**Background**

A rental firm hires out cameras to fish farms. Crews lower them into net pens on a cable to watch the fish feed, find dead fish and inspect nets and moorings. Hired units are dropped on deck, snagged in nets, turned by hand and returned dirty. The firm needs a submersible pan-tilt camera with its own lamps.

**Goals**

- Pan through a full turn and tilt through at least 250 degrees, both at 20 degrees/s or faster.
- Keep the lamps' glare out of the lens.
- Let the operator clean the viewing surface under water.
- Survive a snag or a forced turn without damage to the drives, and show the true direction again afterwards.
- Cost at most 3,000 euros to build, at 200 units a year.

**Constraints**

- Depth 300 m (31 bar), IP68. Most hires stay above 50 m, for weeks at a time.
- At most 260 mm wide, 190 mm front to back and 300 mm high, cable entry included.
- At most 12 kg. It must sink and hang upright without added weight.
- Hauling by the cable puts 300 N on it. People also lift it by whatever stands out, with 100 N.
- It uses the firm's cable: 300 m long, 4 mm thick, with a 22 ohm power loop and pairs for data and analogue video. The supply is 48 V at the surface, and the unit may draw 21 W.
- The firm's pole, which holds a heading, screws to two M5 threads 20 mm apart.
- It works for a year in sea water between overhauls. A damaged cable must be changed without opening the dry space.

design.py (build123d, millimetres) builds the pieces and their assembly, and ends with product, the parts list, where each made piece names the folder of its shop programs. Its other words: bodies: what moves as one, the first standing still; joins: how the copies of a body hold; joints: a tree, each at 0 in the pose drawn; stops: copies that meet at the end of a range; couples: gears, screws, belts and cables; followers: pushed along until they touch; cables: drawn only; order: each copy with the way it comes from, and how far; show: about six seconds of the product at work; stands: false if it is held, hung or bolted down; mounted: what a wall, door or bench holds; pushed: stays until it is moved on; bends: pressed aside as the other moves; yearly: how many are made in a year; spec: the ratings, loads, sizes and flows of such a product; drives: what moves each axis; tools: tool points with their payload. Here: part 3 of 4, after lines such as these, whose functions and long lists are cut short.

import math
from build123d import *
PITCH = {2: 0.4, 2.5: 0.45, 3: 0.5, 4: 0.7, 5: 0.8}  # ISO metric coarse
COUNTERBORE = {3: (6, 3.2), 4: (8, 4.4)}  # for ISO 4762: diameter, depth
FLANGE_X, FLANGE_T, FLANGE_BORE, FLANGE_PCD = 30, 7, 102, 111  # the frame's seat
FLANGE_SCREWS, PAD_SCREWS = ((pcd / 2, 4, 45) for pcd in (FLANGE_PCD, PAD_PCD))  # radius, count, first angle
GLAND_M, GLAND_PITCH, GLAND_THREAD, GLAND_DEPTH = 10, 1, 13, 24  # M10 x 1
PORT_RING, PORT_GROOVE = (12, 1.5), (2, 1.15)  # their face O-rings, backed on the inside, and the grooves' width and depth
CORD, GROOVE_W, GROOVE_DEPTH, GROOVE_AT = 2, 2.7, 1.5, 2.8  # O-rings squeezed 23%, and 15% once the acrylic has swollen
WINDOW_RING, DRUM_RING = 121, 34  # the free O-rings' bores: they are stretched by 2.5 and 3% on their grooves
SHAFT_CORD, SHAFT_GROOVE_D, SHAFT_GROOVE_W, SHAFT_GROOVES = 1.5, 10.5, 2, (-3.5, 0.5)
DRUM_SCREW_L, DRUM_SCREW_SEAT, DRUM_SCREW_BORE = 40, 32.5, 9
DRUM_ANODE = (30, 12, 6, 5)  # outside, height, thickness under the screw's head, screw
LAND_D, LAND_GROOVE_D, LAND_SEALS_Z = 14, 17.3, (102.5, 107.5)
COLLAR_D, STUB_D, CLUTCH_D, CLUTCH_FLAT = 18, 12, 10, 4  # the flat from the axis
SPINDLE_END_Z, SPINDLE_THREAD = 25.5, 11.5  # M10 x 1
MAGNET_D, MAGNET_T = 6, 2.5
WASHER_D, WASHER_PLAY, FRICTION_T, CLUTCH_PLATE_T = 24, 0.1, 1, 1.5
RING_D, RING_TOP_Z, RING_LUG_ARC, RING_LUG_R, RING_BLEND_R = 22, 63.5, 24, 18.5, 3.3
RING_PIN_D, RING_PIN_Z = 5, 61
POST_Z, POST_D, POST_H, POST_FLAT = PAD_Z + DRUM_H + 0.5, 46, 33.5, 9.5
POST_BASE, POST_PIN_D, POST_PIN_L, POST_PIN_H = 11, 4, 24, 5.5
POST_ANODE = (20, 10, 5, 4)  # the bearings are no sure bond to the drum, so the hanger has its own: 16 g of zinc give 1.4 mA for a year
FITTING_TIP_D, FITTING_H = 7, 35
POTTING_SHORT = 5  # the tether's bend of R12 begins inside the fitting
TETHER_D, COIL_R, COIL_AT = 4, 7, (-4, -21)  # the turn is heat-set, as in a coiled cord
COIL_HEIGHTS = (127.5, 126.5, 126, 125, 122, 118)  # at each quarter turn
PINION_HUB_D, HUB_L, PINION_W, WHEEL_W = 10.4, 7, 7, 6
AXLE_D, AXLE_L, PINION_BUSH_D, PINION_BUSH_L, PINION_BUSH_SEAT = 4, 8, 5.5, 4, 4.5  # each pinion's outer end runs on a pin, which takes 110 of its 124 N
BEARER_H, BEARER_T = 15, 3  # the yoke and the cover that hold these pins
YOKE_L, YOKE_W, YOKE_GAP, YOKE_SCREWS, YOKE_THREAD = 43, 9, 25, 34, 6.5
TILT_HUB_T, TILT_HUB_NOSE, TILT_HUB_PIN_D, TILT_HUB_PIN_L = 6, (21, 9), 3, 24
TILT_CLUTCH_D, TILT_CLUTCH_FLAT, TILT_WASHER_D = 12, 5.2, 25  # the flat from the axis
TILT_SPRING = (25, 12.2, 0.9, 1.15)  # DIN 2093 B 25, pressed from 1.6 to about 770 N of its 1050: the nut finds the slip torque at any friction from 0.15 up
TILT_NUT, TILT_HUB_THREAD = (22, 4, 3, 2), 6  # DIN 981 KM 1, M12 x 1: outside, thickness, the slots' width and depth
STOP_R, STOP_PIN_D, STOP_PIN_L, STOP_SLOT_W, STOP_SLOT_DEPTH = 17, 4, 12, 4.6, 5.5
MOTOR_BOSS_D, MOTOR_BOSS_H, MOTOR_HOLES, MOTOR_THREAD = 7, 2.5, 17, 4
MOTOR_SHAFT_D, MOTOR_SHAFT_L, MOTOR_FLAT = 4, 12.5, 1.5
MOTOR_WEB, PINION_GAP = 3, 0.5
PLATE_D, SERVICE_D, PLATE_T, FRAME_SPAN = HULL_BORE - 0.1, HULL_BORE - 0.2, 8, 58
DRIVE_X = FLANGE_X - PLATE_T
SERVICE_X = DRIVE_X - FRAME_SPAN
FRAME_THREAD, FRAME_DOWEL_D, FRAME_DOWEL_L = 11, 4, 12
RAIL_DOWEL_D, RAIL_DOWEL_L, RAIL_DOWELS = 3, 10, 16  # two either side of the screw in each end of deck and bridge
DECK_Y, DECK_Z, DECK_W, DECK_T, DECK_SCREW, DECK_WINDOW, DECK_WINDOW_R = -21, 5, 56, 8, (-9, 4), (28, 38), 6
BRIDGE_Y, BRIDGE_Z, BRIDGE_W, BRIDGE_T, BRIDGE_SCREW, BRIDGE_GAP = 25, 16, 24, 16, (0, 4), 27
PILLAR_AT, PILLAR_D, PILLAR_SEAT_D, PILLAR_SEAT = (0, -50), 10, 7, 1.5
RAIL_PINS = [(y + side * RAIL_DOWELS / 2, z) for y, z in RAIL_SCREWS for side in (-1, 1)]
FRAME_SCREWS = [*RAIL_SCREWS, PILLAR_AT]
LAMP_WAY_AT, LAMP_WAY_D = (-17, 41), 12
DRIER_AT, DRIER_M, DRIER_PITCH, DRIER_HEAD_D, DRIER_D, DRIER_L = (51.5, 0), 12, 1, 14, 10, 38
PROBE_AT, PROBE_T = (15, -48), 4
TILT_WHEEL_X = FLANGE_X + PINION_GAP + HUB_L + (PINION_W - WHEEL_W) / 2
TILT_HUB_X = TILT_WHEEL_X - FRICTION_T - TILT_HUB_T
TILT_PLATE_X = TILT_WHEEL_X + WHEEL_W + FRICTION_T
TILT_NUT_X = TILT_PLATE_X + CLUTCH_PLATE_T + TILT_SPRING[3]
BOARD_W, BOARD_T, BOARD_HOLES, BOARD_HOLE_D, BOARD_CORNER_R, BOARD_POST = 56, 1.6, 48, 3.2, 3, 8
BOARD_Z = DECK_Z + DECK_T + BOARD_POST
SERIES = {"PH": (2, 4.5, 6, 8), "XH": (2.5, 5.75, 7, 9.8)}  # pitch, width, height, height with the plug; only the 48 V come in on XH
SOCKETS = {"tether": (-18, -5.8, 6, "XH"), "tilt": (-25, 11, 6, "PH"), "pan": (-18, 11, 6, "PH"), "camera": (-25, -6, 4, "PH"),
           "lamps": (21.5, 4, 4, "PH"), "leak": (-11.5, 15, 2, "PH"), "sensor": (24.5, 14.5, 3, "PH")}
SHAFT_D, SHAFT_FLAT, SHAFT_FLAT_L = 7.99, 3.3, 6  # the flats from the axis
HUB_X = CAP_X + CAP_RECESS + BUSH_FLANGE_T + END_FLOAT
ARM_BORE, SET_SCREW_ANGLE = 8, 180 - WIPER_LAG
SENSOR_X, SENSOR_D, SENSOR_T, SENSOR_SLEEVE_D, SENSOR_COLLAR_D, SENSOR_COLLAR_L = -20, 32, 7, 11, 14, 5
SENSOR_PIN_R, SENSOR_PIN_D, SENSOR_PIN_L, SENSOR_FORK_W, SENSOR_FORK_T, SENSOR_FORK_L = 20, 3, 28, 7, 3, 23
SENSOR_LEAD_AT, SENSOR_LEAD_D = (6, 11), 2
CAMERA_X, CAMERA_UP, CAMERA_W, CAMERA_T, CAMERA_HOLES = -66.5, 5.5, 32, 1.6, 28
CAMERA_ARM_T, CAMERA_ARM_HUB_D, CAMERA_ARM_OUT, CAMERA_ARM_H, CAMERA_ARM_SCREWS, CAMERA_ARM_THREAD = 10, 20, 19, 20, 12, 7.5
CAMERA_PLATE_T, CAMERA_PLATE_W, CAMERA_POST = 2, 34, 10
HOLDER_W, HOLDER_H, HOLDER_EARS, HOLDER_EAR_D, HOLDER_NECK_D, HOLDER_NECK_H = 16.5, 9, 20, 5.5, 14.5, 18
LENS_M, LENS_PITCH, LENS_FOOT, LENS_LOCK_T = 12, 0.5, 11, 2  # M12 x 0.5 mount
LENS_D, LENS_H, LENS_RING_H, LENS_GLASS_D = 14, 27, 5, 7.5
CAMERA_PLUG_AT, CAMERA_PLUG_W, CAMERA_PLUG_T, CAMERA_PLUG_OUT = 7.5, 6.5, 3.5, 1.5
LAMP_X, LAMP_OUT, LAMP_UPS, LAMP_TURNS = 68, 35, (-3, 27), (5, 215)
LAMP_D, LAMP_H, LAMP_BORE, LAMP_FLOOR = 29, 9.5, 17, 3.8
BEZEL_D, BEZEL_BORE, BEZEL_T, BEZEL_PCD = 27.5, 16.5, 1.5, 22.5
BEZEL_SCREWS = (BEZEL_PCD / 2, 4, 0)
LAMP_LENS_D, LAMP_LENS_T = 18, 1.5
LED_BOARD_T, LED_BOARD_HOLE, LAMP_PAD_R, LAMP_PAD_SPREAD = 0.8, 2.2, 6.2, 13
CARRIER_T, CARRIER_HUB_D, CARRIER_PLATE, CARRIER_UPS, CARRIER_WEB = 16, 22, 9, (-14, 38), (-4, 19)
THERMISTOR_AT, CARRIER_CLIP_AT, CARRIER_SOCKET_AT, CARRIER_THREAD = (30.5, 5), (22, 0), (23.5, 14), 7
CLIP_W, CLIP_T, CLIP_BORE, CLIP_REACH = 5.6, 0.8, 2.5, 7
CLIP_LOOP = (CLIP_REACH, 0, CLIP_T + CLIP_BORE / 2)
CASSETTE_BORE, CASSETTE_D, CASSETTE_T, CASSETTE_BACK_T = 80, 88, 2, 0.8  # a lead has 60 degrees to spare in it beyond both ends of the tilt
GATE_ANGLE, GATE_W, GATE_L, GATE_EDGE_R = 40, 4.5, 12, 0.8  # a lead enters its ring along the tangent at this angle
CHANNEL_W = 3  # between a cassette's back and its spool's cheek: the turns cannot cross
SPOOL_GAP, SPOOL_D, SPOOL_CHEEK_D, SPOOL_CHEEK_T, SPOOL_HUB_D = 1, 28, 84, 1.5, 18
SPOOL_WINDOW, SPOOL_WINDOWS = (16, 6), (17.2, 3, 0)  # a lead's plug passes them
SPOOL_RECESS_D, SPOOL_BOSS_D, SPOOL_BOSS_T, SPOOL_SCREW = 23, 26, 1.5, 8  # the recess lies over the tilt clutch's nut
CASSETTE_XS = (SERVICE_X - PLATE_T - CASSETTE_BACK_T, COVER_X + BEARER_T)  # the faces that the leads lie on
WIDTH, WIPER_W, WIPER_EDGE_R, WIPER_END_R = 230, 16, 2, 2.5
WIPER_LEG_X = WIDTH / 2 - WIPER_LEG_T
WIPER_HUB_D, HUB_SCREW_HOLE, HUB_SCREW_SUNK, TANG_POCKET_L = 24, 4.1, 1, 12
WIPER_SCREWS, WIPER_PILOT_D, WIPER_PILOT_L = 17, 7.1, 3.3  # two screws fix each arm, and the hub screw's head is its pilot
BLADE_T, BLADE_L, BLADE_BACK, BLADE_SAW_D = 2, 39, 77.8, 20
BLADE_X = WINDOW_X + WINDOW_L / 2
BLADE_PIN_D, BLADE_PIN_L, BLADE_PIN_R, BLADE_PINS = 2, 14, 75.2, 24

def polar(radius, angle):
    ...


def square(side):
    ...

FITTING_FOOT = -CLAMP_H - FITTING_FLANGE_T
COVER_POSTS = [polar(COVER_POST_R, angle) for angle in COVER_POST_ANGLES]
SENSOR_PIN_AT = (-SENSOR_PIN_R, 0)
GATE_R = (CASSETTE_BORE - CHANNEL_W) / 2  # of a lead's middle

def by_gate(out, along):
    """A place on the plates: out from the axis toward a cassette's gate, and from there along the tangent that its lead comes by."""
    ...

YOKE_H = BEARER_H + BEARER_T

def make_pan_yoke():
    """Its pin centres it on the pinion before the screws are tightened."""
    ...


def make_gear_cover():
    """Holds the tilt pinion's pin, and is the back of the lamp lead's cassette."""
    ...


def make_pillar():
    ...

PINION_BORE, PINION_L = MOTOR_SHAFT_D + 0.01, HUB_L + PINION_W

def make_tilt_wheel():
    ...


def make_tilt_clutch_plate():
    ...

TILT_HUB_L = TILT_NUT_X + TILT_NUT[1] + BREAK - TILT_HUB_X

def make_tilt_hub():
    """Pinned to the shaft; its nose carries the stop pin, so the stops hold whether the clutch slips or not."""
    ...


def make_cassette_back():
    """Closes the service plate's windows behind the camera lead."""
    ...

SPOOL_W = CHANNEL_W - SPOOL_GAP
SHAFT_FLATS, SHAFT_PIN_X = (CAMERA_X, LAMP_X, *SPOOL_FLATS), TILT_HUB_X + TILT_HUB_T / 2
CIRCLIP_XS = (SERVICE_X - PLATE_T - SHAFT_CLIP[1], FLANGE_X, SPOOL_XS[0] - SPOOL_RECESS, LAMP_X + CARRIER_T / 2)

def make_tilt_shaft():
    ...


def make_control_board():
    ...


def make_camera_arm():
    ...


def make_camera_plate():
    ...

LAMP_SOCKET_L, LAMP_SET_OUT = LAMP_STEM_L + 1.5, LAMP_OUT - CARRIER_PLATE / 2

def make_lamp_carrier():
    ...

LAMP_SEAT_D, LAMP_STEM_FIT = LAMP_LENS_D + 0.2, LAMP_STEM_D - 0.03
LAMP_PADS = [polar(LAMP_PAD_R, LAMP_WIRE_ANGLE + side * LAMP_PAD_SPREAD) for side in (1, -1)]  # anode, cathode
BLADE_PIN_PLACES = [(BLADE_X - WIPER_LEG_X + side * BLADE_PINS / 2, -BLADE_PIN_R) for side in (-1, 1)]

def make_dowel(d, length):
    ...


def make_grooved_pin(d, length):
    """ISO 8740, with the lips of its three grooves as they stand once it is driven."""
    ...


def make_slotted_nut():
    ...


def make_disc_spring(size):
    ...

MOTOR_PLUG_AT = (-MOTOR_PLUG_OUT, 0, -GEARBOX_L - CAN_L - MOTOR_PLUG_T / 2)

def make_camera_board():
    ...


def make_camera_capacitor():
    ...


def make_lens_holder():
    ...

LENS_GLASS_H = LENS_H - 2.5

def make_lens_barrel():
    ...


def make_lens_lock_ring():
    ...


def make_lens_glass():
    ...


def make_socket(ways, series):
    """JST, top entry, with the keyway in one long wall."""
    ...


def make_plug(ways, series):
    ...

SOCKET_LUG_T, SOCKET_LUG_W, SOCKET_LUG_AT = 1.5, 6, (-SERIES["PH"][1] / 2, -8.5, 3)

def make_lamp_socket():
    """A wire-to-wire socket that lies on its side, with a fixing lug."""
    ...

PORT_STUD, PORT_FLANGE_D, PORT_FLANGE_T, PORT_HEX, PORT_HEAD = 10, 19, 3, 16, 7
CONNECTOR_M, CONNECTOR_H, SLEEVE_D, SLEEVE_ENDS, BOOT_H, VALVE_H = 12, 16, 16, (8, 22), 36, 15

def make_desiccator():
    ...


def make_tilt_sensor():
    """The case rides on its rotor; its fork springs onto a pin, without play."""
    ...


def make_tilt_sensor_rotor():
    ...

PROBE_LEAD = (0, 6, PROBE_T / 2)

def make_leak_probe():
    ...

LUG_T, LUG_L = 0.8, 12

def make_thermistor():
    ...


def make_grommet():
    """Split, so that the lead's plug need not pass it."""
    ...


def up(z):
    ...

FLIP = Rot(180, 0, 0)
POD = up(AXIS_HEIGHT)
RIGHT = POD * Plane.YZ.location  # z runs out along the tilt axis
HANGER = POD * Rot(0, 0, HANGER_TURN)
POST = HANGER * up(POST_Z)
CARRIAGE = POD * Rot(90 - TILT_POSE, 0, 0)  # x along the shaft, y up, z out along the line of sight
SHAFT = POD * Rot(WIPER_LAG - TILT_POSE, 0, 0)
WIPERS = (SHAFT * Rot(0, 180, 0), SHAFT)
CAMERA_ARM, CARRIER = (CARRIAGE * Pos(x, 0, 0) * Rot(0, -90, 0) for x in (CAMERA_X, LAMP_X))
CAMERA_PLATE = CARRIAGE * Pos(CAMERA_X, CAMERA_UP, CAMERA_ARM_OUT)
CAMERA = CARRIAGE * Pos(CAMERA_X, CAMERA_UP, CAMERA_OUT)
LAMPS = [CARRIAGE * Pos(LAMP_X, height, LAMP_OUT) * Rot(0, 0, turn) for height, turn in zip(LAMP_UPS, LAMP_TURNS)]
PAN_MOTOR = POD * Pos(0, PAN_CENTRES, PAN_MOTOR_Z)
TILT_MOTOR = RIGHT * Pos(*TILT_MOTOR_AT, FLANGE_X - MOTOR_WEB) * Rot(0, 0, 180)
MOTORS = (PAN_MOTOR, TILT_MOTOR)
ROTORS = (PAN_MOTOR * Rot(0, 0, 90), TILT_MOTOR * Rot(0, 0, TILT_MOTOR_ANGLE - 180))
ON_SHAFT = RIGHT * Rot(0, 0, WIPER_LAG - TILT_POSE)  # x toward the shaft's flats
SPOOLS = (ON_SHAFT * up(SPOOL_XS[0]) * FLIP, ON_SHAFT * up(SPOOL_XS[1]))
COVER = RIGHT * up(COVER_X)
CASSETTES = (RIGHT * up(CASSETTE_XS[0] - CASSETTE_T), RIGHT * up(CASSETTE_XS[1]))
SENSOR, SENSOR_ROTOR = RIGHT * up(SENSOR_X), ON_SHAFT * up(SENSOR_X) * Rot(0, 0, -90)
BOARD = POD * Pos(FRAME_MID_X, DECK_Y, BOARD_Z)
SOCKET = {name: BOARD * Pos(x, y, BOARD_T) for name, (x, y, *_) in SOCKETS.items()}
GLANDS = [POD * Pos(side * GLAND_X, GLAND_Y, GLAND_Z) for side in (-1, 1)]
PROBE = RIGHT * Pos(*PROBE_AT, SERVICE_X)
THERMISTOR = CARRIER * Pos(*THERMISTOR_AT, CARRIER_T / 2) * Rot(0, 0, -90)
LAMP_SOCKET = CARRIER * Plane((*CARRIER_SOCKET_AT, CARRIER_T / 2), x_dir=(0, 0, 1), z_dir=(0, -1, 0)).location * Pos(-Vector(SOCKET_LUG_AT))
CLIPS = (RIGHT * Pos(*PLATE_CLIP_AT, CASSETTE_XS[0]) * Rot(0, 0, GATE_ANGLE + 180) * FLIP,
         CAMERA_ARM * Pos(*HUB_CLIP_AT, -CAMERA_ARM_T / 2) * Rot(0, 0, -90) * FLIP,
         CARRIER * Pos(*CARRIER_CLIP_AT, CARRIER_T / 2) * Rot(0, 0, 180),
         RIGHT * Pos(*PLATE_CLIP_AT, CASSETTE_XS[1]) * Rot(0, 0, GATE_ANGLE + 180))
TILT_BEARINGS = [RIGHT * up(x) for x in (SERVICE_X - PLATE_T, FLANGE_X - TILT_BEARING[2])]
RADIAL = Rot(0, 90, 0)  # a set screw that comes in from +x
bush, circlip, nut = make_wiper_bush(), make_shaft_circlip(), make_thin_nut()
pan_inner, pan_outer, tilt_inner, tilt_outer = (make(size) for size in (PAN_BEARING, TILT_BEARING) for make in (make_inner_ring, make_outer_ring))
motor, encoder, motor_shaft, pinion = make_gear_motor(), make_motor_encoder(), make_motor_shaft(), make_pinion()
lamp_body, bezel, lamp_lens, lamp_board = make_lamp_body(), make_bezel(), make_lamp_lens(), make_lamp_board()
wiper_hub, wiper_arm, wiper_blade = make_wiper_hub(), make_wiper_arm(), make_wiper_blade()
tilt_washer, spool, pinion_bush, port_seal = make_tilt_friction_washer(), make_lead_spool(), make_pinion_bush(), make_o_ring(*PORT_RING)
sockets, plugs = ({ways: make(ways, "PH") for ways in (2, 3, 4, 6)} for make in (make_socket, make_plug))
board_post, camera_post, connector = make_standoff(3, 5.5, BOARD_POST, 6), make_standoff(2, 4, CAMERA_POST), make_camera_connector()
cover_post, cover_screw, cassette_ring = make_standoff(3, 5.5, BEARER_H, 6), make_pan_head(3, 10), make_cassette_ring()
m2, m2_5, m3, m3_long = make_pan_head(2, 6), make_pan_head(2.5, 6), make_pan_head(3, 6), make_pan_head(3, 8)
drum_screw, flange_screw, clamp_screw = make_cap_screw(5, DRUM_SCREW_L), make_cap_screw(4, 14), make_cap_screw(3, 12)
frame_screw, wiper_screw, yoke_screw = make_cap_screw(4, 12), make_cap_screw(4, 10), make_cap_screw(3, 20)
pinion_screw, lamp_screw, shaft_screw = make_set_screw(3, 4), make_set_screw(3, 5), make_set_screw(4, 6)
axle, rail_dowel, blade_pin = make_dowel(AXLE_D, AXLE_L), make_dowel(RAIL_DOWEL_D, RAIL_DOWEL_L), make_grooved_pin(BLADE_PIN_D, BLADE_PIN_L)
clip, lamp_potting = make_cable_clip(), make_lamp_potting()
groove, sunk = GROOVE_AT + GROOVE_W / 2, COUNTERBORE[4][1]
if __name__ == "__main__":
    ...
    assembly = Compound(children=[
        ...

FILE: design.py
        RIGHT * Pos(*PILLAR_AT, SERVICE_X) * make_pillar(),  # Pillar-1
        *[RIGHT * Pos(y, z, FLANGE_X - sunk) * frame_screw for y, z in FRAME_SCREWS],  # Frame screw
        *[RIGHT * Pos(y, z, SERVICE_X - PLATE_T + sunk) * FLIP * frame_screw for y, z in FRAME_SCREWS],  # Frame screw
        *[RIGHT * up(FLANGE_X + FLANGE_T) * place * flange_screw for place in PolarLocations(*FLANGE_SCREWS)],  # Flange screw
        RIGHT * Pos(0, FLANGE_PCD / 2, DRIVE_X + 1) * make_dowel(FRAME_DOWEL_D, FRAME_DOWEL_L),  # Frame dowel-1
        *[RIGHT * Pos(y, z, x - RAIL_DOWEL_L / 2) * rail_dowel for y, z in RAIL_PINS for x in (SERVICE_X, DRIVE_X)],  # Rail dowel
        *[place * tilt_outer for place in TILT_BEARINGS],  # Tilt bearing outer ring
        *[place * motor for place in MOTORS],  # Gear motor
        *[place * encoder for place in MOTORS],  # Motor encoder
        *[place * Pos(side * MOTOR_HOLES / 2, 0, MOTOR_WEB) * m3 for place in MOTORS for side in (-1, 1)],  # Motor screw
        *[place * motor_shaft for place in ROTORS],  # Motor shaft
        *[place * up(MOTOR_WEB + PINION_GAP) * pinion for place in ROTORS],  # Pinion
        *[place * Pos(MOTOR_FLAT + 4, 0, MOTOR_WEB + PINION_GAP + HUB_L / 2) * RADIAL * pinion_screw for place in ROTORS],  # Pinion set screw
        *[place * up(MOTOR_WEB + PINION_GAP + PINION_L - PINION_BUSH_SEAT) * pinion_bush for place in ROTORS],  # Pinion bush
        *[place * up(MOTOR_WEB + YOKE_H - AXLE_L) * axle for place in MOTORS],  # Pinion axle
        PAN_MOTOR * up(MOTOR_WEB) * make_pan_yoke(),  # Pan yoke-1
        *[PAN_MOTOR * Pos(side * YOKE_SCREWS / 2, 0, MOTOR_WEB + YOKE_H - COUNTERBORE[3][1]) * yoke_screw for side in (-1, 1)],  # Yoke screw
        COVER * make_gear_cover(),  # Gear cover-1
        *[COVER * Pos(y, z, -BEARER_H) * cover_post for y, z in COVER_POSTS],  # Cover standoff
        RIGHT * up(CASSETTE_XS[0]) * make_cassette_back(),  # Cassette back-1
        *[place * cassette_ring for place in CASSETTES],  # Cassette ring
        *[CASSETTES[0] * Pos(y, z) * FLIP * m3_long for y, z in COVER_POSTS],  # Cassette screw
        *[CASSETTES[1] * Pos(y, z, CASSETTE_T) * cover_screw for y, z in COVER_POSTS],  # Cover screw
        BOARD * make_control_board(),  # Control board-1
        *[BOARD * Pos(x, y, -BOARD_POST) * board_post for x, y in square(BOARD_HOLES)],  # Board standoff
        *[BOARD * Pos(x, y, BOARD_T) * m3 for x, y in square(BOARD_HOLES)],  # Board screw
        SOCKET["tether"] * make_socket(6, "XH"),  # Inlet socket-1
        SOCKET["tether"] * make_plug(6, "XH"),  # Inlet plug-1
        *[SOCKET[name] * sockets[6] for name in ("tilt", "pan")],  # Six-way socket
        *[SOCKET[name] * plugs[6] for name in ("tilt", "pan")],  # Six-way plug
        *[SOCKET[name] * sockets[4] for name in ("camera", "lamps")],  # Four-way socket
        *[place * plugs[4] for place in (SOCKET["camera"], SOCKET["lamps"], LAMP_SOCKET)],  # Four-way plug
        SOCKET["leak"] * sockets[2],  # Two-way socket-1
        SOCKET["leak"] * plugs[2],  # Two-way plug-1
        SOCKET["sensor"] * sockets[3],  # Three-way socket-1
        SOCKET["sensor"] * plugs[3],  # Three-way plug-1
        SENSOR * make_tilt_sensor(),  # Tilt sensor-1

        RIGHT * Pos(*SENSOR_PIN_AT, SERVICE_X - PLATE_T) * make_dowel(SENSOR_PIN_D, SENSOR_PIN_L),  # Sensor pin-1
        PROBE * make_leak_probe(),  # Leak probe-1
        PROBE * up(PROBE_T) * m3_long,  # Probe screw-1
        RIGHT * Pos(*DRIER_AT, SERVICE_X - PLATE_T) * FLIP * make_desiccator(),  # Desiccator-1
        RIGHT * Pos(*LAMP_WAY_AT, DRIVE_X) * make_grommet(),  # Grommet-1
        *[place * clip for place in CLIPS],  # Cable clip
        *[place * up(2 * CLIP_T) * m3 for place in CLIPS],  # Clip screw

        SHAFT * make_tilt_shaft(),  # Tilt shaft-1
        *[place * tilt_inner for place in TILT_BEARINGS],  # Tilt bearing inner ring
        *[RIGHT * up(x) * circlip for x in CIRCLIP_XS],  # Shaft circlip
        SENSOR_ROTOR * make_tilt_sensor_rotor(),  # Tilt sensor rotor-1
        SENSOR_ROTOR * Pos(SHAFT_FLAT + 4, 0, -SENSOR_COLLAR_L / 2) * RADIAL * pinion_screw,  # Sensor set screw-1
        ON_SHAFT * up(TILT_HUB_X) * make_tilt_hub(),  # Tilt hub-1
        ON_SHAFT * Pos(0, -TILT_HUB_PIN_L / 2, SHAFT_PIN_X) * Rot(-90, 0, 0) * make_grooved_pin(TILT_HUB_PIN_D, TILT_HUB_PIN_L),  # Hub pin-1
        ON_SHAFT * Pos(STOP_R, 0, TILT_HUB_X + TILT_HUB_T - STOP_PIN_L) * make_dowel(STOP_PIN_D, STOP_PIN_L),  # Stop pin-1
        *[ON_SHAFT * up(x) * tilt_washer for x in (TILT_WHEEL_X - FRICTION_T, TILT_WHEEL_X + WHEEL_W)],  # Tilt friction washer
        ON_SHAFT * up(TILT_WHEEL_X) * make_tilt_wheel(),  # Tilt wheel-1
        ON_SHAFT * up(TILT_PLATE_X) * make_tilt_clutch_plate(),  # Tilt clutch plate-1
        ON_SHAFT * up(TILT_PLATE_X + CLUTCH_PLATE_T) * make_disc_spring(TILT_SPRING),  # Tilt clutch spring-1
        ON_SHAFT * up(TILT_NUT_X) * make_slotted_nut(),  # Tilt clutch nut-1
        *[place * spool for place in SPOOLS],  # Lead spool
        *[place * Pos(SHAFT_FLAT + 5, 0, SPOOL_SCREW) * RADIAL * lamp_screw for place in SPOOLS],  # Spool set screw
        *[SHAFT * Pos(x, SHAFT_FLAT + 6, 0) * Rot(-90, 0, 0) * shaft_screw for x in (CAMERA_X, LAMP_X)],  # Shaft set screw
        CAMERA_ARM * make_camera_arm(),  # Camera arm-1
        CAMERA_PLATE * make_camera_plate(),  # Camera plate-1
        *[CAMERA_PLATE * Pos(0, side * CAMERA_ARM_SCREWS / 2, CAMERA_PLATE_T) * m3_long for side in (-1, 1)],  # Camera plate screw
        *[CAMERA_PLATE * Pos(x, y, CAMERA_PLATE_T) * camera_post for x, y in square(CAMERA_HOLES)],  # Camera standoff
        *[CAMERA_PLATE * Pos(x, y) * FLIP * m2 for x, y in square(CAMERA_HOLES)],  # Camera screw
        *[CAMERA * Pos(x, y, CAMERA_T) * m2 for x, y in square(CAMERA_HOLES)],  # Camera screw
        CAMERA * make_camera_board(),  # Camera board-1
        CAMERA * Pos(-10.8, -8, CAMERA_T) * make_camera_capacitor(),  # Camera capacitor-1
        *[CAMERA * Pos(side * CAMERA_PLUG_AT, -CAMERA_W / 2 - CAMERA_PLUG_OUT) * connector for side in (-1, 1)],  # Camera connector
        CAMERA * up(CAMERA_T) * make_lens_holder(),  # Lens holder-1
        CAMERA * up(CAMERA_T) * make_lens_barrel(),  # Lens barrel-1
        CAMERA * up(CAMERA_T + HOLDER_NECK_H) * make_lens_lock_ring(),  # Lens lock ring-1
        CAMERA * up(CAMERA_T + LENS_GLASS_H) * make_lens_glass(),  # Lens glass-1
        CARRIER * make_lamp_carrier(),  # Lamp carrier-1
        *[CARRIER * Pos(LAMP_SET_OUT, height, LAMP_STEM_FIT / 2 + 5) * lamp_screw for height in LAMP_UPS],  # Lamp set screw
        THERMISTOR * make_thermistor(),  # Thermistor-1
        THERMISTOR * up(LUG_T) * m3,  # Thermistor screw-1
        LAMP_SOCKET * make_lamp_socket(),  # Lamp socket-1
        CARRIER * Pos(*CARRIER_SOCKET_AT, CARRIER_T / 2 + SOCKET_LUG_T) * m3,  # Socket screw-1
        *[place * lamp_body for place in LAMPS],  # Lamp body
        *[place * up(LAMP_FLOOR) * lamp_board for place in LAMPS],  # Lamp board
        *[place * up(LAMP_FLOOR + LED_BOARD_T) * m2 for place in LAMPS],  # Lamp board screw
        *[place * lamp_potting for place in LAMPS],  # Lamp potting
        *[place * up(LAMP_H - LAMP_LENS_T) * lamp_lens for place in LAMPS],  # Lamp lens
        *[place * up(LAMP_H) * bezel for place in LAMPS],  # Bezel
        *[place * up(LAMP_H + BEZEL_T) * hole * m2_5 for place in LAMPS for hole in PolarLocations(*BEZEL_SCREWS)],  # Bezel screw
        *[place * Pos(HUB_X, 0, 0) * RADIAL * wiper_hub for place in WIPERS],  # Wiper hub
        *[place * Pos(WIPER_LEG_X, 0, 0) * wiper_arm for place in WIPERS],  # Wiper arm
        *[place * Pos(BLADE_X, -BLADE_BACK, 0) * wiper_blade for place in WIPERS],  # Wiper blade
        *[place * Pos(WIPER_LEG_X + x, y, -BLADE_PIN_L / 2) * blade_pin for place in WIPERS for x, y in BLADE_PIN_PLACES],  # Blade pin
        *[place * Pos(WIPER_LEG_X - HUB_SCREW_SUNK, 0, 0) * RADIAL * wiper_screw for place in WIPERS],  # Hub screw
        *[place * Pos(WIDTH / 2 - sunk, side * WIPER_SCREWS / 2, 0) * RADIAL * wiper_screw for place in WIPERS for side in (-1, 1)],  # Wiper screw
    ])

# ---------------------------------------------------------------- the product


def copies(name, *numbers):
    return [f"{name}-{n}" for n in numbers or (1,)]


def every(name, count):
    return copies(name, *range(1, count + 1))


def made(name, material, finish, **more):
    return {name: {"folder": name.lower().replace(" ", "_"), "material": material, "finish": finish, **more}}


def thread(male, d, pitch, start, end, x=0):
    return {"male": male, "d": d, "pitch": pitch, "from": [x, 0, start], "to": [x, 0, end]}


def put(names, way, travel, **more):
    return {"put": names, "from": list(way), "travel": travel, **more}


def point(place, *at):
    return list((place * Pos(*at)).position)


def way(place, *along):
    return list(Vector(point(place, *along)) - place.position)


STEEL, ALLOY = "stainless steel 316", "aluminium 6061-T6"
ANODISED = "#141414 anodised"
A4 = {"material": STEEL, "finish": "stainless steel"}
NITRILE = {"material": "rubber NBR", "finish": "black rubber"}
NYLON = {"material": "PA6", "finish": "white plastic"}
GEAR_MOTOR = "gear motor 25 mm, 12 V, 378:1, 15 rpm, 0.65 N m, 0.4 A, with Hall encoder"
BOARD_CAMERA = "board camera 32 x 32, 1/3 inch CCD, 700 lines, 12 V 1.2 W, with M12 lens"
TILT_SENSOR = "hollow-shaft potentiometer 10k, conductive plastic, 340 degrees, 32 mm, 8 mm bore, with lead"
LOCKED = "with locking patch"  # nylon, DIN 267-28
CONNECTOR = "subsea connector, 6 pins, 5 A, 60 bar"
HARDENED = {"material": "hardened steel, 60 HRC", "finish": "ground steel"}
SPRING_STEEL = {"material": "spring steel 51CrV4", "finish": "phosphated, dark grey"}
CIRCLIP = {"material": "spring steel", "finish": "blackened spring steel", "flexible": True}
PORT_THREAD = thread(True, GLAND_M, GLAND_PITCH, 0, -PORT_STUD)

pieces = {
    **made("Hull", STEEL, "brushed stainless steel"),
    **made("Window", "acrylic", "clear"),
    **made("Window seat", "acetal (POM)", "black plastic"),
    **made("End cap", STEEL, "polished stainless steel"),
    **made("Wiper bush", "acetal (POM)", "black plastic"),
    **made("Pan drum", ALLOY, ANODISED),
    **made("Bearing spacer", ALLOY, "aluminium"),
    **made("Stop ring", "brass C360", "brass"),
    **made("Pan spindle", STEEL, "stainless steel", threads=[thread(True, CLUTCH_D, 1, 0, SPINDLE_THREAD)]),
    **made("Pan wheel", "brass C360", "brass"),
    **made("Clutch plate", STEEL, "stainless steel"),
    **made("Friction washer", "phenolic laminate", "brown plastic"),
    **made("Hanger post", ALLOY, ANODISED),
    **made("Tether clamp", ALLOY, ANODISED),
    **made("Tether fitting", STEEL, "polished stainless steel"),
    **made("Drive plate", ALLOY, ANODISED),
    **made("Service plate", ALLOY, ANODISED),
    **made("Deck", ALLOY, "aluminium"),
    **made("Pan bridge", ALLOY, "aluminium"),
    **made("Pan yoke", ALLOY, "aluminium"),
    **made("Gear cover", "aluminium 5052-H32", ANODISED),
    **made("Pillar", ALLOY, "aluminium"),
    **made("Pinion", "stainless steel 303", "stainless steel"),
    **made("Tilt wheel", "brass C360", "brass"),
    **made("Tilt hub", "stainless steel 303", "stainless steel", threads=[thread(True, TILT_CLUTCH_D, 1, TILT_HUB_L, TILT_HUB_L - TILT_HUB_THREAD)]),
    **made("Tilt clutch plate", STEEL, "stainless steel"),
    **made("Tilt friction washer", "phenolic laminate", "brown plastic"),
    **made("Lead spool", ALLOY, ANODISED),
    **made("Cassette ring", "aluminium 5052-H32", ANODISED),
    **made("Cassette back", "aluminium 5052-H32", ANODISED),
    **made("Tilt shaft", STEEL, "stainless steel"),
    **made("Control board", "FR4", "green"),
    **made("Camera arm", ALLOY, ANODISED),
    **made("Camera plate", "aluminium 5052-H32", ANODISED),
    **made("Lamp carrier", ALLOY, ANODISED),
    **made("Lamp body", ALLOY, ANODISED),
    **made("Lamp board", "FR4", "green"),
    **made("Lamp lens", "PC", "clear"),
    **made("Bezel", STEEL, "brushed stainless steel"),
    **made("Wiper hub", STEEL, "stainless steel"),
    **made("Wiper arm", STEEL, "brushed stainless steel"),
    **made("Wiper blade", "silicone", "black rubber"),
    "Gear motor": {"bought": GEAR_MOTOR, "material": "steel", "finish": "zinc steel", "grams": 98,
                   "threads": [thread(False, 3, 0.5, 0, -MOTOR_THREAD, side * MOTOR_HOLES / 2) for side in (-1, 1)]},
    "Motor encoder": {"bought": GEAR_MOTOR, "material": "PA6", "finish": "black plastic", "grams": 6},
    "Motor shaft": {"bought": GEAR_MOTOR, "material": "steel", "finish": "steel", "grams": 2},
    "Camera board": {"bought": BOARD_CAMERA, "material": "FR4", "finish": "black plastic", "grams": 6},
    "Camera capacitor": {"bought": BOARD_CAMERA, "material": "epoxy", "finish": "#c8702a plastic", "grams": 0.1},
    "Camera connector": {"bought": BOARD_CAMERA, **NYLON, "grams": 0.2},
    "Lens holder": {"bought": BOARD_CAMERA, "material": "PC", "finish": "#1c1c1c plastic", "grams": 2,
                    "threads": [thread(False, LENS_M, LENS_PITCH, HOLDER_NECK_H, HOLDER_H)]},
    "Lens barrel": {"bought": BOARD_CAMERA, "material": "aluminium", "finish": ANODISED, "grams": 4,
                    "threads": [thread(True, LENS_M, LENS_PITCH, LENS_H - LENS_RING_H, LENS_FOOT)]},
    "Lens lock ring": {"bought": BOARD_CAMERA, "material": "aluminium", "finish": ANODISED, "grams": 0.2,
                       "threads": [thread(False, LENS_M, LENS_PITCH, LENS_LOCK_T, 0)]},
    "Lens glass": {"bought": BOARD_CAMERA, "material": "glass", "finish": "clear", "grams": 0.2},
    "Pan bearing inner ring": {"bought": "BEARING 6902"},
    "Pan bearing outer ring": {"bought": "BEARING 6902"},
    "Tilt bearing inner ring": {"bought": "BEARING 608"},
    "Tilt bearing outer ring": {"bought": "BEARING 608"},
    "Tilt sensor": {"bought": TILT_SENSOR, "material": "PA6", "finish": "black plastic", "grams": 8},
    "Tilt sensor rotor": {"bought": TILT_SENSOR, "material": "aluminium", "finish": "aluminium", "grams": 2.3, "threads": [
        {"male": False, "d": 3, "pitch": PITCH[3], "from": [SENSOR_COLLAR_D / 2, 0, -SENSOR_COLLAR_L / 2], "to": [SHAFT_FLAT, 0, -SENSOR_COLLAR_L / 2]}]},
    "Window O-ring": {"bought": f"ORING {WINDOW_RING}x{CORD}", **NITRILE},
    "Drum O-ring": {"bought": f"ORING {DRUM_RING}x{CORD}", **NITRILE},
    "Spindle O-ring": {"bought": f"ORING {LAND_D}x{CORD}", **NITRILE},
    "Shaft O-ring": {"bought": f"ORING {ARM_BORE}x{SHAFT_CORD}", **NITRILE},
    "Port O-ring": {"bought": f"ORING {PORT_RING[0]}x{PORT_RING[1]}", **NITRILE},
    "Bulkhead connector": {"bought": f"{CONNECTOR}: bulkhead half, M10 x 1, with 24 AWG tails", **A4, "grams": 23,
                           "threads": [PORT_THREAD, thread(True, CONNECTOR_M, 1, CONNECTOR_H, PORT_HEAD)]},
    "Tether plug": {"bought": f"{CONNECTOR}: cable plug for 20 AWG, moulded on", "material": "PA6", "finish": "black plastic", "grams": 5,
                    "threads": [thread(False, CONNECTOR_M, 1, SLEEVE_ENDS[0], CONNECTOR_H)]},
    "Relief valve": {"bought": "subsea pressure relief valve M10 x 1, opens outward at 0.35 bar, holds 60 bar from outside", **A4, "grams": 24,
                     "threads": [PORT_THREAD]},
    **{name: {"bought": f"zinc button anode {d} x {height}, for M{m}", "material": "zinc", "finish": "zinc steel", "grams": grams}
       for name, (d, height, _, m), grams in (("Anode", DRUM_ANODE, 50), ("Hanger anode", POST_ANODE, 18))},
    "Pinion bush": {"bought": f"wrapped composite bush {AXLE_D} x {PINION_BUSH_D} x {PINION_BUSH_L}",
                    "material": "mild steel strip with sintered bronze and PTFE lining", "finish": "tin-plated steel", "grams": 0.34},
    "Tether potting": {"bought": "polyurethane potting compound, 80 Shore A", "material": "TPU", "finish": "black rubber", "grams": 1.4},  # a cast two-part grade
    "Lamp potting": {"bought": "silicone potting compound, neutral cure", "material": "silicone", "finish": "black rubber", "grams": 0.06},
    "Grommet": {"bought": f"split cable grommet {LAMP_WAY_D} x {CLIP_BORE}", **NITRILE, "grams": 1.4},
    "Cable clip": {"bought": f"nylon P-clip for {CLIP_BORE} mm cable", "material": "PA6", "finish": "black plastic", "grams": 0.15},
    "Desiccator": {"bought": f"screw-in silica gel desiccator M{DRIER_M} x {DRIER_PITCH}", "material": "PC", "finish": "#e08a30 plastic", "grams": 5,
                   "threads": [thread(True, DRIER_M, DRIER_PITCH, 0, -PLATE_T)]},
    "Leak probe": {"bought": "leak probe, two electrodes", "material": "PA6", "finish": "blue plastic", "grams": 1},
    "Thermistor": {"bought": "NTC thermistor 10k in an M3 ring lug", "material": "copper", "finish": "tin", "grams": 0.6},
    "Angle magnet": {"bought": f"MAGNET {MAGNET_D}x{MAGNET_T}"},  # magnetised across
    "Clutch spring": {"bought": "disc spring DIN 2093 B, 20 x 10.2 x 0.8, 748 N", **SPRING_STEEL, "grams": 1.46},
    "Tilt clutch spring": {"bought": "series B disc spring to DIN 2093, 25 x 12.2 x 0.9, 862 N", **SPRING_STEEL, "grams": 2.64},
    "Bore circlip": {"bought": "bore circlip DIN 472 28 x 1.2, groove 29.4 x 1.3", **CIRCLIP, "grams": 1.8},
    "Shaft circlip": {"bought": "shaft circlip DIN 471 8 x 0.8, groove 7.6 x 0.9", **CIRCLIP, "grams": 0.24},
    "Cover standoff": {"bought": "brass board spacer M3 x 15, with stud", "material": "brass", "finish": "brass", "grams": 3.34,
                       "threads": [thread(True, 3, 0.5, 0, -6), thread(False, 3, 0.5, BEARER_H, BEARER_H - 6)]},
    "Board standoff": {"bought": "brass board spacer M3 x 8, with stud", "material": "brass", "finish": "brass", "grams": 1.8,
                       "threads": [thread(True, 3, 0.5, 0, -6), thread(False, 3, 0.5, BOARD_POST, BOARD_POST - 6)]},
    "Camera standoff": {"bought": "hexagon standoff M2 x 10, female-female, 4 across flats, nylon", **NYLON, "grams": 0.13,
                        "threads": [thread(False, 2, 0.4, end, CAMERA_POST / 2) for end in (0, CAMERA_POST)]},
    **{f"{word}-way {part}": {"bought": f"JST PH {part}, {ways}-way, 2 A", **NYLON, "grams": 0.08 * ways}
       for word, ways in (("Two", 2), ("Three", 3), ("Four", 4), ("Six", 6)) for part in ("socket", "plug")},
    **{f"Inlet {part}": {"bought": f"JST XH {part}, 6-way, 3 A", **NYLON, "grams": 0.7} for part in ("socket", "plug")},
    "Lamp socket": {"bought": "wire-to-wire socket for JST PH, 4-way, 2 A, with fixing lug", **NYLON, "grams": 0.4},
    "Clutch nut": {"bought": "ISO4035 M10x1", **A4},
    "Tilt clutch nut": {"bought": f"slotted round nut DIN 981 KM 1, M12 x 1, {LOCKED}", "material": "steel", "finish": "zinc steel", "grams": 7,
                        "threads": [thread(False, TILT_CLUTCH_D, 1, TILT_NUT[1], 0)]},
    "Drum screw": {"bought": f"ISO4762 M5x{DRUM_SCREW_L} {LOCKED}", **A4},
    "Flange screw": {"bought": f"ISO4762 M4x14 {LOCKED}", **A4},
    "Clamp screw": {"bought": f"ISO4762 M3x12 {LOCKED}", **A4},
    "Anode screw": {"bought": "ISO4762 M5x12", **A4},
    "Hanger anode screw": {"bought": "ISO4762 M4x10", **A4},
    "Frame screw": {"bought": f"ISO4762 M4x12 {LOCKED}", **A4},
    "Yoke screw": {"bought": f"ISO4762 M3x20 {LOCKED}", **A4},
    "Hub screw": {"bought": f"ISO4762 M4x10 {LOCKED}", **A4},
    "Wiper screw": {"bought": f"ISO4762 M4x10 {LOCKED}", **A4},
    "Cover screw": {"bought": f"ISO7045 M3x10 {LOCKED}", **A4},
    "Cassette screw": {"bought": f"ISO7045 M3x8 {LOCKED}", **A4},
    "Motor screw": {"bought": f"ISO7045 M3x6 {LOCKED}", **A4},
    "Board screw": {"bought": "ISO7045 M3x6", **A4},
    "Clip screw": {"bought": "ISO7045 M3x6", **A4},
    "Thermistor screw": {"bought": "ISO7045 M3x6", **A4},
    "Socket screw": {"bought": "ISO7045 M3x6", **A4},
    "Probe screw": {"bought": "ISO7045 M3x8", **A4},
    "Camera plate screw": {"bought": "ISO7045 M3x8", **A4},
    "Camera screw": {"bought": "ISO7045 M2x6", "finish": "blackened steel"},
    "Lamp board screw": {"bought": "ISO7045 M2x6", **A4},
    "Bezel screw": {"bought": "ISO7045 M2.5x6", **A4},
    "Pinion set screw": {"bought": f"ISO4026 M3x4 {LOCKED}", **A4},
    "Sensor set screw": {"bought": f"ISO4026 M3x4 {LOCKED}", **A4},
    "Lamp set screw": {"bought": f"ISO4026 M3x5 {LOCKED}", **A4},
    "Spool set screw": {"bought": f"ISO4026 M3x5 {LOCKED}", **A4},
    "Shaft set screw": {"bought": f"ISO4026 M4x6 {LOCKED}", **A4},
    "Hanger pin": {"bought": f"grooved pin {POST_PIN_D} x {POST_PIN_L}, A4 stainless, ISO 8740", **A4, "grams": 2.4},
    "Frame dowel": {"bought": f"ISO2338 {FRAME_DOWEL_D}x{FRAME_DOWEL_L}", **A4},
    "Rail dowel": {"bought": f"ISO2338 {RAIL_DOWEL_D}x{RAIL_DOWEL_L}", **A4},
    "Sensor pin": {"bought": f"ISO2338 {SENSOR_PIN_D}x{SENSOR_PIN_L}", **A4},
    "Ring pin": {"bought": f"ISO2338 {RING_PIN_D}x{RING_D}", **A4},
    "Hub pin": {"bought": f"grooved pin {TILT_HUB_PIN_D} x {TILT_HUB_PIN_L}, A4 stainless, ISO 8740", **A4, "grams": 1.35},
    "Stop pin": {"bought": f"hardened dowel pin {STOP_PIN_D} m6 x {STOP_PIN_L}, steel, ISO 8734", **HARDENED, "grams": 1.18},
    "Pinion axle": {"bought": f"hardened dowel pin {AXLE_D} m6 x {AXLE_L}, steel, ISO 8734", **HARDENED, "grams": 0.79},
    "Blade pin": {"bought": f"grooved pin {BLADE_PIN_D} x {BLADE_PIN_L}, A4 stainless, ISO 8740", **A4, "grams": 0.35},
}

X, Y, Z, BACK_X, DOWN = (1, 0, 0), (0, 1, 0), (0, 0, 1), (-1, 0, 0), (0, 0, -1)
SIGHT, HANGER_FRONT, SHAFT_BACK = way(CARRIAGE, *Z), way(HANGER, 0, -1, 0), way(SHAFT, *Y)

all_sockets = [*copies("Inlet socket"), *every("Six-way socket", 2), *every("Four-way socket", 2), *copies("Three-way socket"), *copies("Two-way socket")]
tilt_clutch = ["Tilt friction washer-1", "Tilt wheel-1", "Tilt friction washer-2", "Tilt clutch plate-1", "Tilt clutch spring-1", "Tilt clutch nut-1"]
hanger = [
    *copies("Hanger post"), *copies("Tether clamp"), *every("Clamp screw", 2), *copies("Tether fitting"), *copies("Tether potting"),
    *copies("Hanger pin"), *copies("Hanger anode"), *copies("Hanger anode screw"), *copies("Pan spindle"), *copies("Ring pin"),
    *copies("Angle magnet"), *every("Pan bearing inner ring", 2), *every("Clutch plate", 2), *every("Friction washer", 2), *copies("Pan wheel"),
    *copies("Clutch spring"), *every("Clutch nut", 2)]
hull = [
    *copies("Hull"), *every("Window", 2), *every("Window seat", 4), *every("Window O-ring", 4), *every("End cap", 2), *every("Shaft O-ring", 4),
    *every("Wiper bush", 2), *copies("Pan drum"), *copies("Drum O-ring"), *every("Spindle O-ring", 2), *every("Pan bearing outer ring", 2),
    *copies("Bearing spacer"), *copies("Bore circlip"), *every("Drum screw", 4), *copies("Anode"), *copies("Anode screw"),
    *every("Port O-ring", 2), *copies("Bulkhead connector"), *copies("Tether plug"), *copies("Relief valve"),
    *copies("Drive plate"), *copies("Service plate"), *copies("Deck"), *copies("Pan bridge"), *copies("Pillar"), *every("Frame screw", 6),
    *every("Rail dowel", 8), *every("Flange screw", 4), *copies("Frame dowel"), *every("Tilt bearing outer ring", 2), *every("Gear motor", 2),
    *every("Motor encoder", 2), *every("Motor screw", 4), *every("Pinion axle", 2), *copies("Pan yoke"), *every("Yoke screw", 2),
    *copies("Gear cover"), *every("Cover standoff", 3), *every("Cover screw", 3),
    *copies("Cassette back"), *every("Cassette ring", 2), *every("Cassette screw", 3), *copies("Tilt sensor"), *copies("Sensor pin"),
    *copies("Control board"), *every("Board standoff", 4), *every("Board screw", 4), *all_sockets, *(name.replace("socket", "plug") for name in all_sockets),
    *copies("Leak probe"), *copies("Probe screw"), *copies("Desiccator"), *copies("Grommet"), *copies("Cable clip", 1, 4), *copies("Clip screw", 1, 4)]
camera_unit = [*copies("Camera board"), *copies("Camera capacitor"), *every("Camera connector", 2), *copies("Lens holder"), *copies("Lens barrel"),
               *copies("Lens lock ring"), *copies("Lens glass")]
carriage = [
    *copies("Tilt shaft"), *every("Tilt bearing inner ring", 2), *every("Shaft circlip", 4), *copies("Tilt hub"), *copies("Hub pin"), *copies("Stop pin"),
    *copies("Tilt sensor rotor"), *copies("Sensor set screw"),
    *tilt_clutch, *every("Lead spool", 2), *every("Spool set screw", 2), *copies("Lamp socket"), *copies("Socket screw"), *copies("Four-way plug", 3),
    *every("Shaft set screw", 2), *copies("Camera arm"), *copies("Camera plate"), *every("Camera plate screw", 2), *every("Camera standoff", 4),
    *every("Camera screw", 8), *camera_unit, *copies("Lamp carrier"), *every("Lamp set screw", 2), *copies("Thermistor"), *copies("Thermistor screw"),
    *every("Lamp body", 2), *every("Lamp board", 2), *every("Lamp board screw", 2), *every("Lamp lens", 2), *every("Bezel", 2), *every("Bezel screw", 8),
    *every("Lamp potting", 2), *copies("Cable clip", 2, 3), *copies("Clip screw", 2, 3),
    *every("Wiper hub", 2), *every("Wiper arm", 2), *every("Wiper blade", 2), *every("Blade pin", 4), *every("Hub screw", 2), *every("Wiper screw", 4)]


def rotor(n):
    return [f"Motor shaft-{n}", f"Pinion-{n}", f"Pinion set screw-{n}", f"Pinion bush-{n}"]


def motor_unit(n):
    return [f"Gear motor-{n}", f"Motor encoder-{n}", f"Motor shaft-{n}"]


def bearing(name, n):
    return [f"{name} bearing inner ring-{n}", f"{name} bearing outer ring-{n}"]


def group(name, first, *steps):
    return {"group": name, "steps": [{"put": first}, *steps]}


def end_steps(n, outward):
    """Window, cap and wiper of one side."""
    inner, outer = 2 * n - 1, 2 * n
    return [
        put(copies("Window seat", inner), outward, 70),
        put(copies("Window O-ring", inner), outward, 70),
        put(copies("Window", n), outward, 70),
        group(f"cap {n}", copies("End cap", n),
              {"put": copies("Shaft O-ring", inner, outer), "in_place": "opened"},  # folded into their grooves
              put(copies("Wiper bush", n), outward, 15),
              put(copies("Window seat", outer), [-v for v in outward], 15),
              put(copies("Window O-ring", outer), [-v for v in outward], 15)),
        put([f"@cap {n}"], outward, 30),
        put(copies("Wiper hub", n), outward, 15),
        put(copies("Hub screw", n), outward, 15),
        group(f"wiper {n}", copies("Wiper arm", n),
              put(copies("Wiper blade", n), SHAFT_BACK, 12),
              put(copies("Blade pin", inner, outer), way(WIPERS[n - 1], *Z), 20)),
        put([f"@wiper {n}"], outward, 75),
        put(copies("Wiper screw", inner, outer), outward, 25)]


def lamp_steps(n):
    return [
        group(f"lamp {n}", copies("Lamp body", n),
              put(copies("Lamp board", n), SIGHT, 10),
              put(copies("Lamp board screw", n), SIGHT, 15),
              {"put": copies("Lamp potting", n), "in_place": "poured"},
              put(copies("Lamp lens", n), SIGHT, 5),
              put(copies("Bezel", n), SIGHT, 5),
              put(copies("Bezel screw", *range(4 * n - 3, 4 * n + 1)), SIGHT, 10))]


def dowels(first):
    """A rail's four, two from each end."""
    return [put(copies("Rail dowel", first + k, first + k + 2), along, 10) for k, along in enumerate((BACK_X, X))]


def cassette_steps(n, screw, clip, outward):
    """The ring is screwed on, its lead is clipped and wound into it, and the spool closes it in."""
    return [put(copies("Cassette ring", n), outward, 70), put(every(screw, 3), outward, 20),
            put(copies("Cable clip", clip), outward, 15), put(copies("Clip screw", clip), outward, 15),
            put(copies("Lead spool", n), outward, 65), put(copies("Spool set screw", n), SHAFT_BACK, 12)]


order = [
    group("board", copies("Control board"), put(all_sockets, Z, 10)),
    group("deck", copies("Deck"), *dowels(1), put(every("Board standoff", 4), Z, 10), put(["@board"], Z, 10), put(every("Board screw", 4), Z, 15)),
    *(group(f"pinion {n}", copies("Pinion", n), put(copies("Pinion bush", n), along, 10)) for n, along in ((1, Z), (2, X))),
    group("yoke", copies("Pan yoke"), put(copies("Pinion axle", 1), Z, 10)),
    group("cover", copies("Gear cover"), put(copies("Pinion axle", 2), X, 10)),
    group("bridge", copies("Pan bridge"), *dowels(5), put(motor_unit(1), DOWN, 30), put(copies("Motor screw", 1, 2), Z, 15), put(["@pinion 1"], Z, 20),
          put(copies("Pinion set screw", 1), Y, 10), put(["@yoke"], Z, 20), put(every("Yoke screw", 2), Z, 25)),
    group("tilt clutch", copies("Tilt hub"), put(copies("Stop pin"), X, 15), *(put([copy], X, 20) for copy in tilt_clutch)),
    group("service plate", copies("Service plate"), put(copies("Sensor pin"), X, 15), put(copies("Leak probe"), X, 10), put(copies("Probe screw"), X, 15)),
    group("frame", copies("Drive plate"),
          put(copies("Frame dowel"), X, 15),
          put(copies("Grommet"), BACK_X, 15),
          put(motor_unit(2), BACK_X, 25),
          put(copies("Motor screw", 3, 4), X, 15),
          put(["@deck"], BACK_X, 70), put(["@bridge"], BACK_X, 70), put(copies("Pillar"), BACK_X, 70),
          put(every("Frame screw", 3), X, 20),
          put([*every("Six-way plug", 2), *every("Four-way plug", 2), *copies("Three-way plug"), *copies("Two-way plug")], Z, 20),
          put(["@service plate"], BACK_X, 30),
          put(copies("Frame screw", 4, 5, 6), BACK_X, 20),
          put(bearing("Tilt", 1), BACK_X, 10), put(bearing("Tilt", 2), X, 20),
          {"put": ["Tilt sensor-1", "Tilt sensor rotor-1"], "path": [[0, 6, 0], [0, 80, -12]]},
          put(copies("Tilt shaft"), X, 160),
          put(copies("Shaft circlip", 1), BACK_X, 70), put(copies("Shaft circlip", 2), X, 80), put(copies("Shaft circlip", 3), BACK_X, 70),
          put(copies("Sensor set screw"), way(SENSOR_ROTOR, *X), 10),
          put(["@pinion 2"], X, 15), put(copies("Pinion set screw", 2), way(ROTORS[1], *X), 10),
          put(["@tilt clutch"], X, 85), put(copies("Hub pin"), way(ON_SHAFT, 0, -1, 0), 30),
          put(every("Cover standoff", 3), X, 10)),
    {"put": copies("Hull")},
    put(["@frame"], BACK_X, 160),
    put(every("Flange screw", 4), X, 30),
    put(["@cover"], X, 70), *cassette_steps(2, "Cover screw", 4, X),
    *(group(f"port {n}", copies(name), put(copies("Port O-ring", n), DOWN, 15)) for n, name in ((1, "Bulkhead connector"), (2, "Relief valve"))),
    put(["@port 1"], Z, 35),
    {"put": copies("Inlet plug"), "path": [[0, 0, 7], [-40, 0, 0]]},  # clicked onto the connector's crimped tails, outside the hull
    put(copies("Cassette back"), BACK_X, 70), *cassette_steps(1, "Cassette screw", 1, BACK_X),
    group("spindle", copies("Pan spindle"), put(copies("Angle magnet"), DOWN, 5), put(bearing("Pan", 2), Z, 40), put(copies("Bearing spacer"), DOWN, 70),
          put(bearing("Pan", 1), DOWN, 55)),
    group("pan unit", copies("Pan drum"),
          {"put": every("Spindle O-ring", 2), "in_place": "opened"},  # folded into their grooves
          put(copies("Drum O-ring"), DOWN, 10),
          put(["@spindle"], DOWN, 70),
          put(copies("Bore circlip"), DOWN, 50),
          put(copies("Ring pin"), HANGER_FRONT, 30),
          put(copies("Stop ring"), DOWN, 45),
          *(put([copy], DOWN, 30) for copy in ("Clutch plate-1", "Friction washer-1", "Pan wheel-1", "Friction washer-2",
                                               "Clutch plate-2", "Clutch spring-1", "Clutch nut-1", "Clutch nut-2"))),
    put(["@pan unit"], Z, 60),
    put(every("Drum screw", 4), Z, 45),
    put(copies("Anode"), Y, 15), put(copies("Anode screw"), Y, 20),
    put(copies("Hanger post"), Z, 15),
    put(copies("Hanger pin"), HANGER_FRONT, 30),
    put(copies("Hanger anode"), way(HANGER, *Y), 15), put(copies("Hanger anode screw"), way(HANGER, *Y), 20),
    group("termination", copies("Tether fitting"), {"put": copies("Tether potting"), "in_place": "poured"}),
    put(["@termination"], HANGER_FRONT, 25),
    put(copies("Tether clamp"), HANGER_FRONT, 20),
    put(every("Clamp screw", 2), HANGER_FRONT, 20),
    put(copies("Tether plug"), Z, 15),
    put(copies("Desiccator"), BACK_X, 50),
    group("camera plate", copies("Camera plate"), put(every("Camera standoff", 4), SIGHT, 5), put(every("Camera screw", 4), way(CARRIAGE, *DOWN), 10)),
    group("camera", copies("Camera arm"), put(["@camera plate"], SIGHT, 10), put(every("Camera plate screw", 2), SIGHT, 20), put(camera_unit, SIGHT, 10),
          put(copies("Camera screw", 5, 6, 7, 8), SIGHT, 35), put(copies("Cable clip", 2), X, 15), put(copies("Clip screw", 2), X, 15)),
    put(["@camera"], BACK_X, 55),

    put(copies("Shaft set screw", 1), SHAFT_BACK, 12),
    *lamp_steps(1), *lamp_steps(2),
    group("lamps", copies("Lamp carrier"), put(["@lamp 1"], SIGHT, 12), put(["@lamp 2"], SIGHT, 25), put(every("Lamp set screw", 2), BACK_X, 15),
          put(copies("Thermistor"), BACK_X, 10), put(copies("Thermistor screw"), BACK_X, 15),
          put(copies("Lamp socket"), BACK_X, 10), put(copies("Socket screw"), BACK_X, 15),
          put(copies("Four-way plug", 3), way(LAMP_SOCKET, *Z), 5),  # its lead is drawn a little out of the spool for this
          put(copies("Cable clip", 3), BACK_X, 10), put(copies("Clip screw", 3), BACK_X, 15)),
    put(["@lamps"], X, 55),
    put(copies("Shaft circlip", 4), X, 35),
    put(copies("Shaft set screw", 2), SHAFT_BACK, 12),
    *end_steps(1, BACK_X), *end_steps(2, X),
    put(["@port 2"], Z, 35),  # last, so that the caps trap no pressure; the pod is then left at 0.2 bar of vacuum
]


CAMERA_JACKET_END = (CAMERA_PLUG_AT - 1, -CAMERA_W / 2 - 8, -CAMERA_PLUG_T / 2 - 7)


def via(body, place, at, along):
    return [body, point(place, *at), way(place, *Vector(along).normalized())]


def coil():
    """The tether's loop in front of the hanger, clockwise from above; it draws out toward the ends of the pan's range."""
    return [via("hanger", POD * Pos(*COIL_AT), (*polar(COIL_R, -90 * k), z), (*polar(1, -90 * k - 90), -0.12)) for k, z in enumerate(COIL_HEIGHTS)]


def through_clip(body, n, sense):
    return [via(body, CLIPS[n - 1], (CLIP_LOOP[0], side * sense * CLIP_W / 2, CLIP_LOOP[2]), (0, sense, 0)) for side in (-1, 1)]


def spiral(spool, sense, last, window):
    """A lead's turns from its cassette's gate in to the drum, and out by a window in the cheek; they wind and unwind over the tilt range."""
    x, inner, count = point(RIGHT.inverse() * spool, 0, 0, SPOOL_W - CHANNEL_W / 2)[2], SPOOL_WINDOWS[0], round((GATE_ANGLE - last) / 45)
    places = [(count / ((count - k) / GATE_R + k / inner), GATE_ANGLE + (last - GATE_ANGLE) * k / count) for k in range(count + 1)]
    turns = [via("hull", RIGHT, (*polar(r, a), x), (*polar(1, a - 90), 0)) for r, a in places]
    turns[-1][0] = "carriage"
    return [via("hull", RIGHT, (*by_gate(GATE_R, GATE_L + 3), x), (*polar(1, GATE_ANGLE - 90), 0)), *turns,
            via("carriage", spool, (*polar(inner, window), SPOOL_W + SPOOL_CHEEK_T / 2), (*polar(1, window + 90 * sense), 0.55))]


def plug_top(name):
    return 0, 0, SERIES[SOCKETS[name][3]][3]


def plug(name, along=DOWN):
    return via("hull", SOCKET[name], plug_top(name), along)


def lamp_tail(k):
    """One of the cores that leave the back of the lamps' socket."""
    return via("carriage", LAMP_SOCKET, (0, SERIES["PH"][0] * k, 0), DOWN)


def camera_core(k):
    """One of the camera lead's three cores, from the end of its jacket."""
    x, y, z = CAMERA_JACKET_END
    return [via("carriage", CAMERA, (x + k * 0.7, y, z), Z),
            via("carriage", CAMERA, (CAMERA_PLUG_AT + 1.25 * k, -CAMERA_W / 2 - CAMERA_PLUG_OUT, -CAMERA_PLUG_T / 2), Y)]


def to_pad(lamp, pad, along=Z):
    """Through the carrier's slot and the lamp's floor."""
    return [via("carriage", LAMPS[lamp], (*LAMP_PADS[pad], z), along) for z in (-CARRIER_PLATE - 2, LAMP_FLOOR)]


def over_the_board(name, rise, aside=0, foot=DECK_Z):
    """Up between deck and bridge, and over into a socket."""
    x, y, z = point(POD.inverse() * SOCKET[name], *plug_top(name))
    gap = (DECK_Y + DECK_W / 2 + BRIDGE_Y - BRIDGE_W / 2) / 2
    return [*(via("hull", POD, (x + aside, gap, height), Z) for height in (foot, z)),
            via("hull", POD, (x + aside / 2, (gap + y) / 2, z + rise), (-aside, y - gap, 0)), plug(name)]


# Rails:
#   48 V, 0.6 A at most, from the isolated surface controller, whose switch and fuse are the stop circuit -> tether -> its plug -> bulkhead connector
#     -> tails -> J1, fuse F1; 300 m of the tether's 0.5 mm2 pair have 22 ohm, and leave 35 V at the full 21 W
#   12 V, 1 A at most, from the step-down converter U1: both motors and the camera
#   5 V, 60 mA, from the regulator U2: controller U3, RS-485 U6, angle chip U7, video driver U9, both encoders, tilt sensor
# Pan motor and its encoder: H-bridge U4, limited to 0.43 A, J3, pan lead. Pan angle: U7, under the spindle's magnet.
# Tilt motor and its encoder: H-bridge U5, limited to 0.43 A, J2, tilt lead. Tilt angle: the potentiometer on the shaft, an input of U3, J7, sensor lead.
# Camera: 12 V and video, J4, camera lead. U9 sends the video balanced, on a pair of its own, to an isolating receiver that equalises the tether.
# Leak probe: an input of U3, J6, probe lead.
# Lamps: six emitters in series on the converter U8, 0.33 A from 48 V, 950 lm at the emitters; their thermistor on an input of U3; J5, lamp lead, lamp socket.
# Both angles are read behind the clutches, so a slip shows against the encoders. The tilt is absolute; the pan's turn is counted from a stop, found slowly at power-up.
# U3 lets both bridges coast when commands stop for 0.5 s.
cables = [
    {"d": TETHER_D, "finish": "#e6c21a rubber", "through": [  # tether: pairs for 48 V, RS-485 and video
        via("hanger", POST, (0, 0, POST_H + FITTING_H + 25), DOWN), via("hanger", POST, (0, 0, POST_H + FITTING_FOOT + POTTING_SHORT), DOWN),
        via("hanger", POD, (0, -12, 128), (0.15, -1, -0.05)), *coil(),
        via("hull", POD, (-26.5, -14, 117.5), (-0.7, 0.7, -0.2)), via("hull", POD, (-37.5, 1, 110), (-0.2, 1, -0.4)),
        via("hull", POD, (-32, 29, 107), (0.45, 1, -0.05)), via("hull", GLANDS[0], (0, 0, BOOT_H), DOWN)]},
    {"d": 3.5, "finish": "black plastic", "through": [  # the bulkhead connector's six tails, in a sleeve
        via("hull", GLANDS[0], (0, 0, -PORT_STUD), DOWN), via("hull", POD, (-25.5, 31, 36), (-0.1, -1, 0)), via("hull", POD, (-26, 2, 45.5), (0, -1, 0.1)),
        via("hull", POD, (-25, -15, 44.5), (0, -1, -0.15)), plug("tether")]},
    {"d": 3, "finish": "grey plastic", "through": [  # pan lead
        via("hull", PAN_MOTOR, MOTOR_PLUG_AT, BACK_X), via("hull", POD, (-26, 20, -21), (0, -0.4, 1)), *over_the_board("pan", 10)]},
    {"d": 3, "finish": "grey plastic", "through": [  # tilt lead
        via("hull", TILT_MOTOR, MOTOR_PLUG_AT, BACK_X), via("hull", POD, (-32, 10, -6), Z), *over_the_board("tilt", 10)]},
    {"d": 1.5, "finish": "red plastic", "through": [  # probe lead
        via("hull", PROBE, PROBE_LEAD, Y), via("hull", POD, (-29, 12, -28), (0.4, -0.3, 1)), via("hull", POD, (-22, 10, -8), Z), *over_the_board("leak", 6.5, -3.5)]},
    {"d": SENSOR_LEAD_D, "finish": "grey plastic", "through": [  # sensor lead
        via("hull", SENSOR, (*SENSOR_LEAD_AT, SENSOR_T), Z), via("hull", POD, (7, 9.5, 16), (1, 0.1, 0.2)), *over_the_board("sensor", 7.5, foot=BOARD_Z + 5)]},
    {"d": CLIP_BORE, "finish": "black plastic", "through": [  # camera lead
        plug("camera", Z), via("hull", POD, (-39, -28, 39.5), (-1, 0.05, 0.35)), via("hull", POD, (-46.5, -21.5, 44.5), (-0.35, 1, 0.5)),
        via("hull", POD, (-47.5, 1, 51), Y), *through_clip("hull", 1, -1),
        *spiral(SPOOLS[0], 1, -650, 0), via("carriage", RIGHT, (*polar(15, -25), -56), (*polar(1, -115), -0.4)), *through_clip("carriage", 2, -1),
        via("carriage", CAMERA, CAMERA_JACKET_END, Z)]},
    *({"d": 1, "finish": f"{colour} plastic", "through": camera_core(k)} for k, colour in enumerate(("red", "black", "yellow"), -1)),
    {"d": CLIP_BORE, "finish": "black plastic", "through": [  # lamp lead: four cores in a jacket
        plug("lamps", (-0.25, 0, 1)), *(via("hull", RIGHT, (*LAMP_WAY_AT, x), Z) for x in (DRIVE_X, FLANGE_X)),
        via("hull", POD, (44.5, -12, 48), (1, 0.75, 0.55)), via("hull", POD, (50, 1, 51), (0.05, 1, -0.05)), *through_clip("hull", 4, 1),
        *spiral(SPOOLS[1], -1, -785, -126), *through_clip("carriage", 3, -1), via("carriage", LAMP_SOCKET, plug_top("lamps"), DOWN)]},
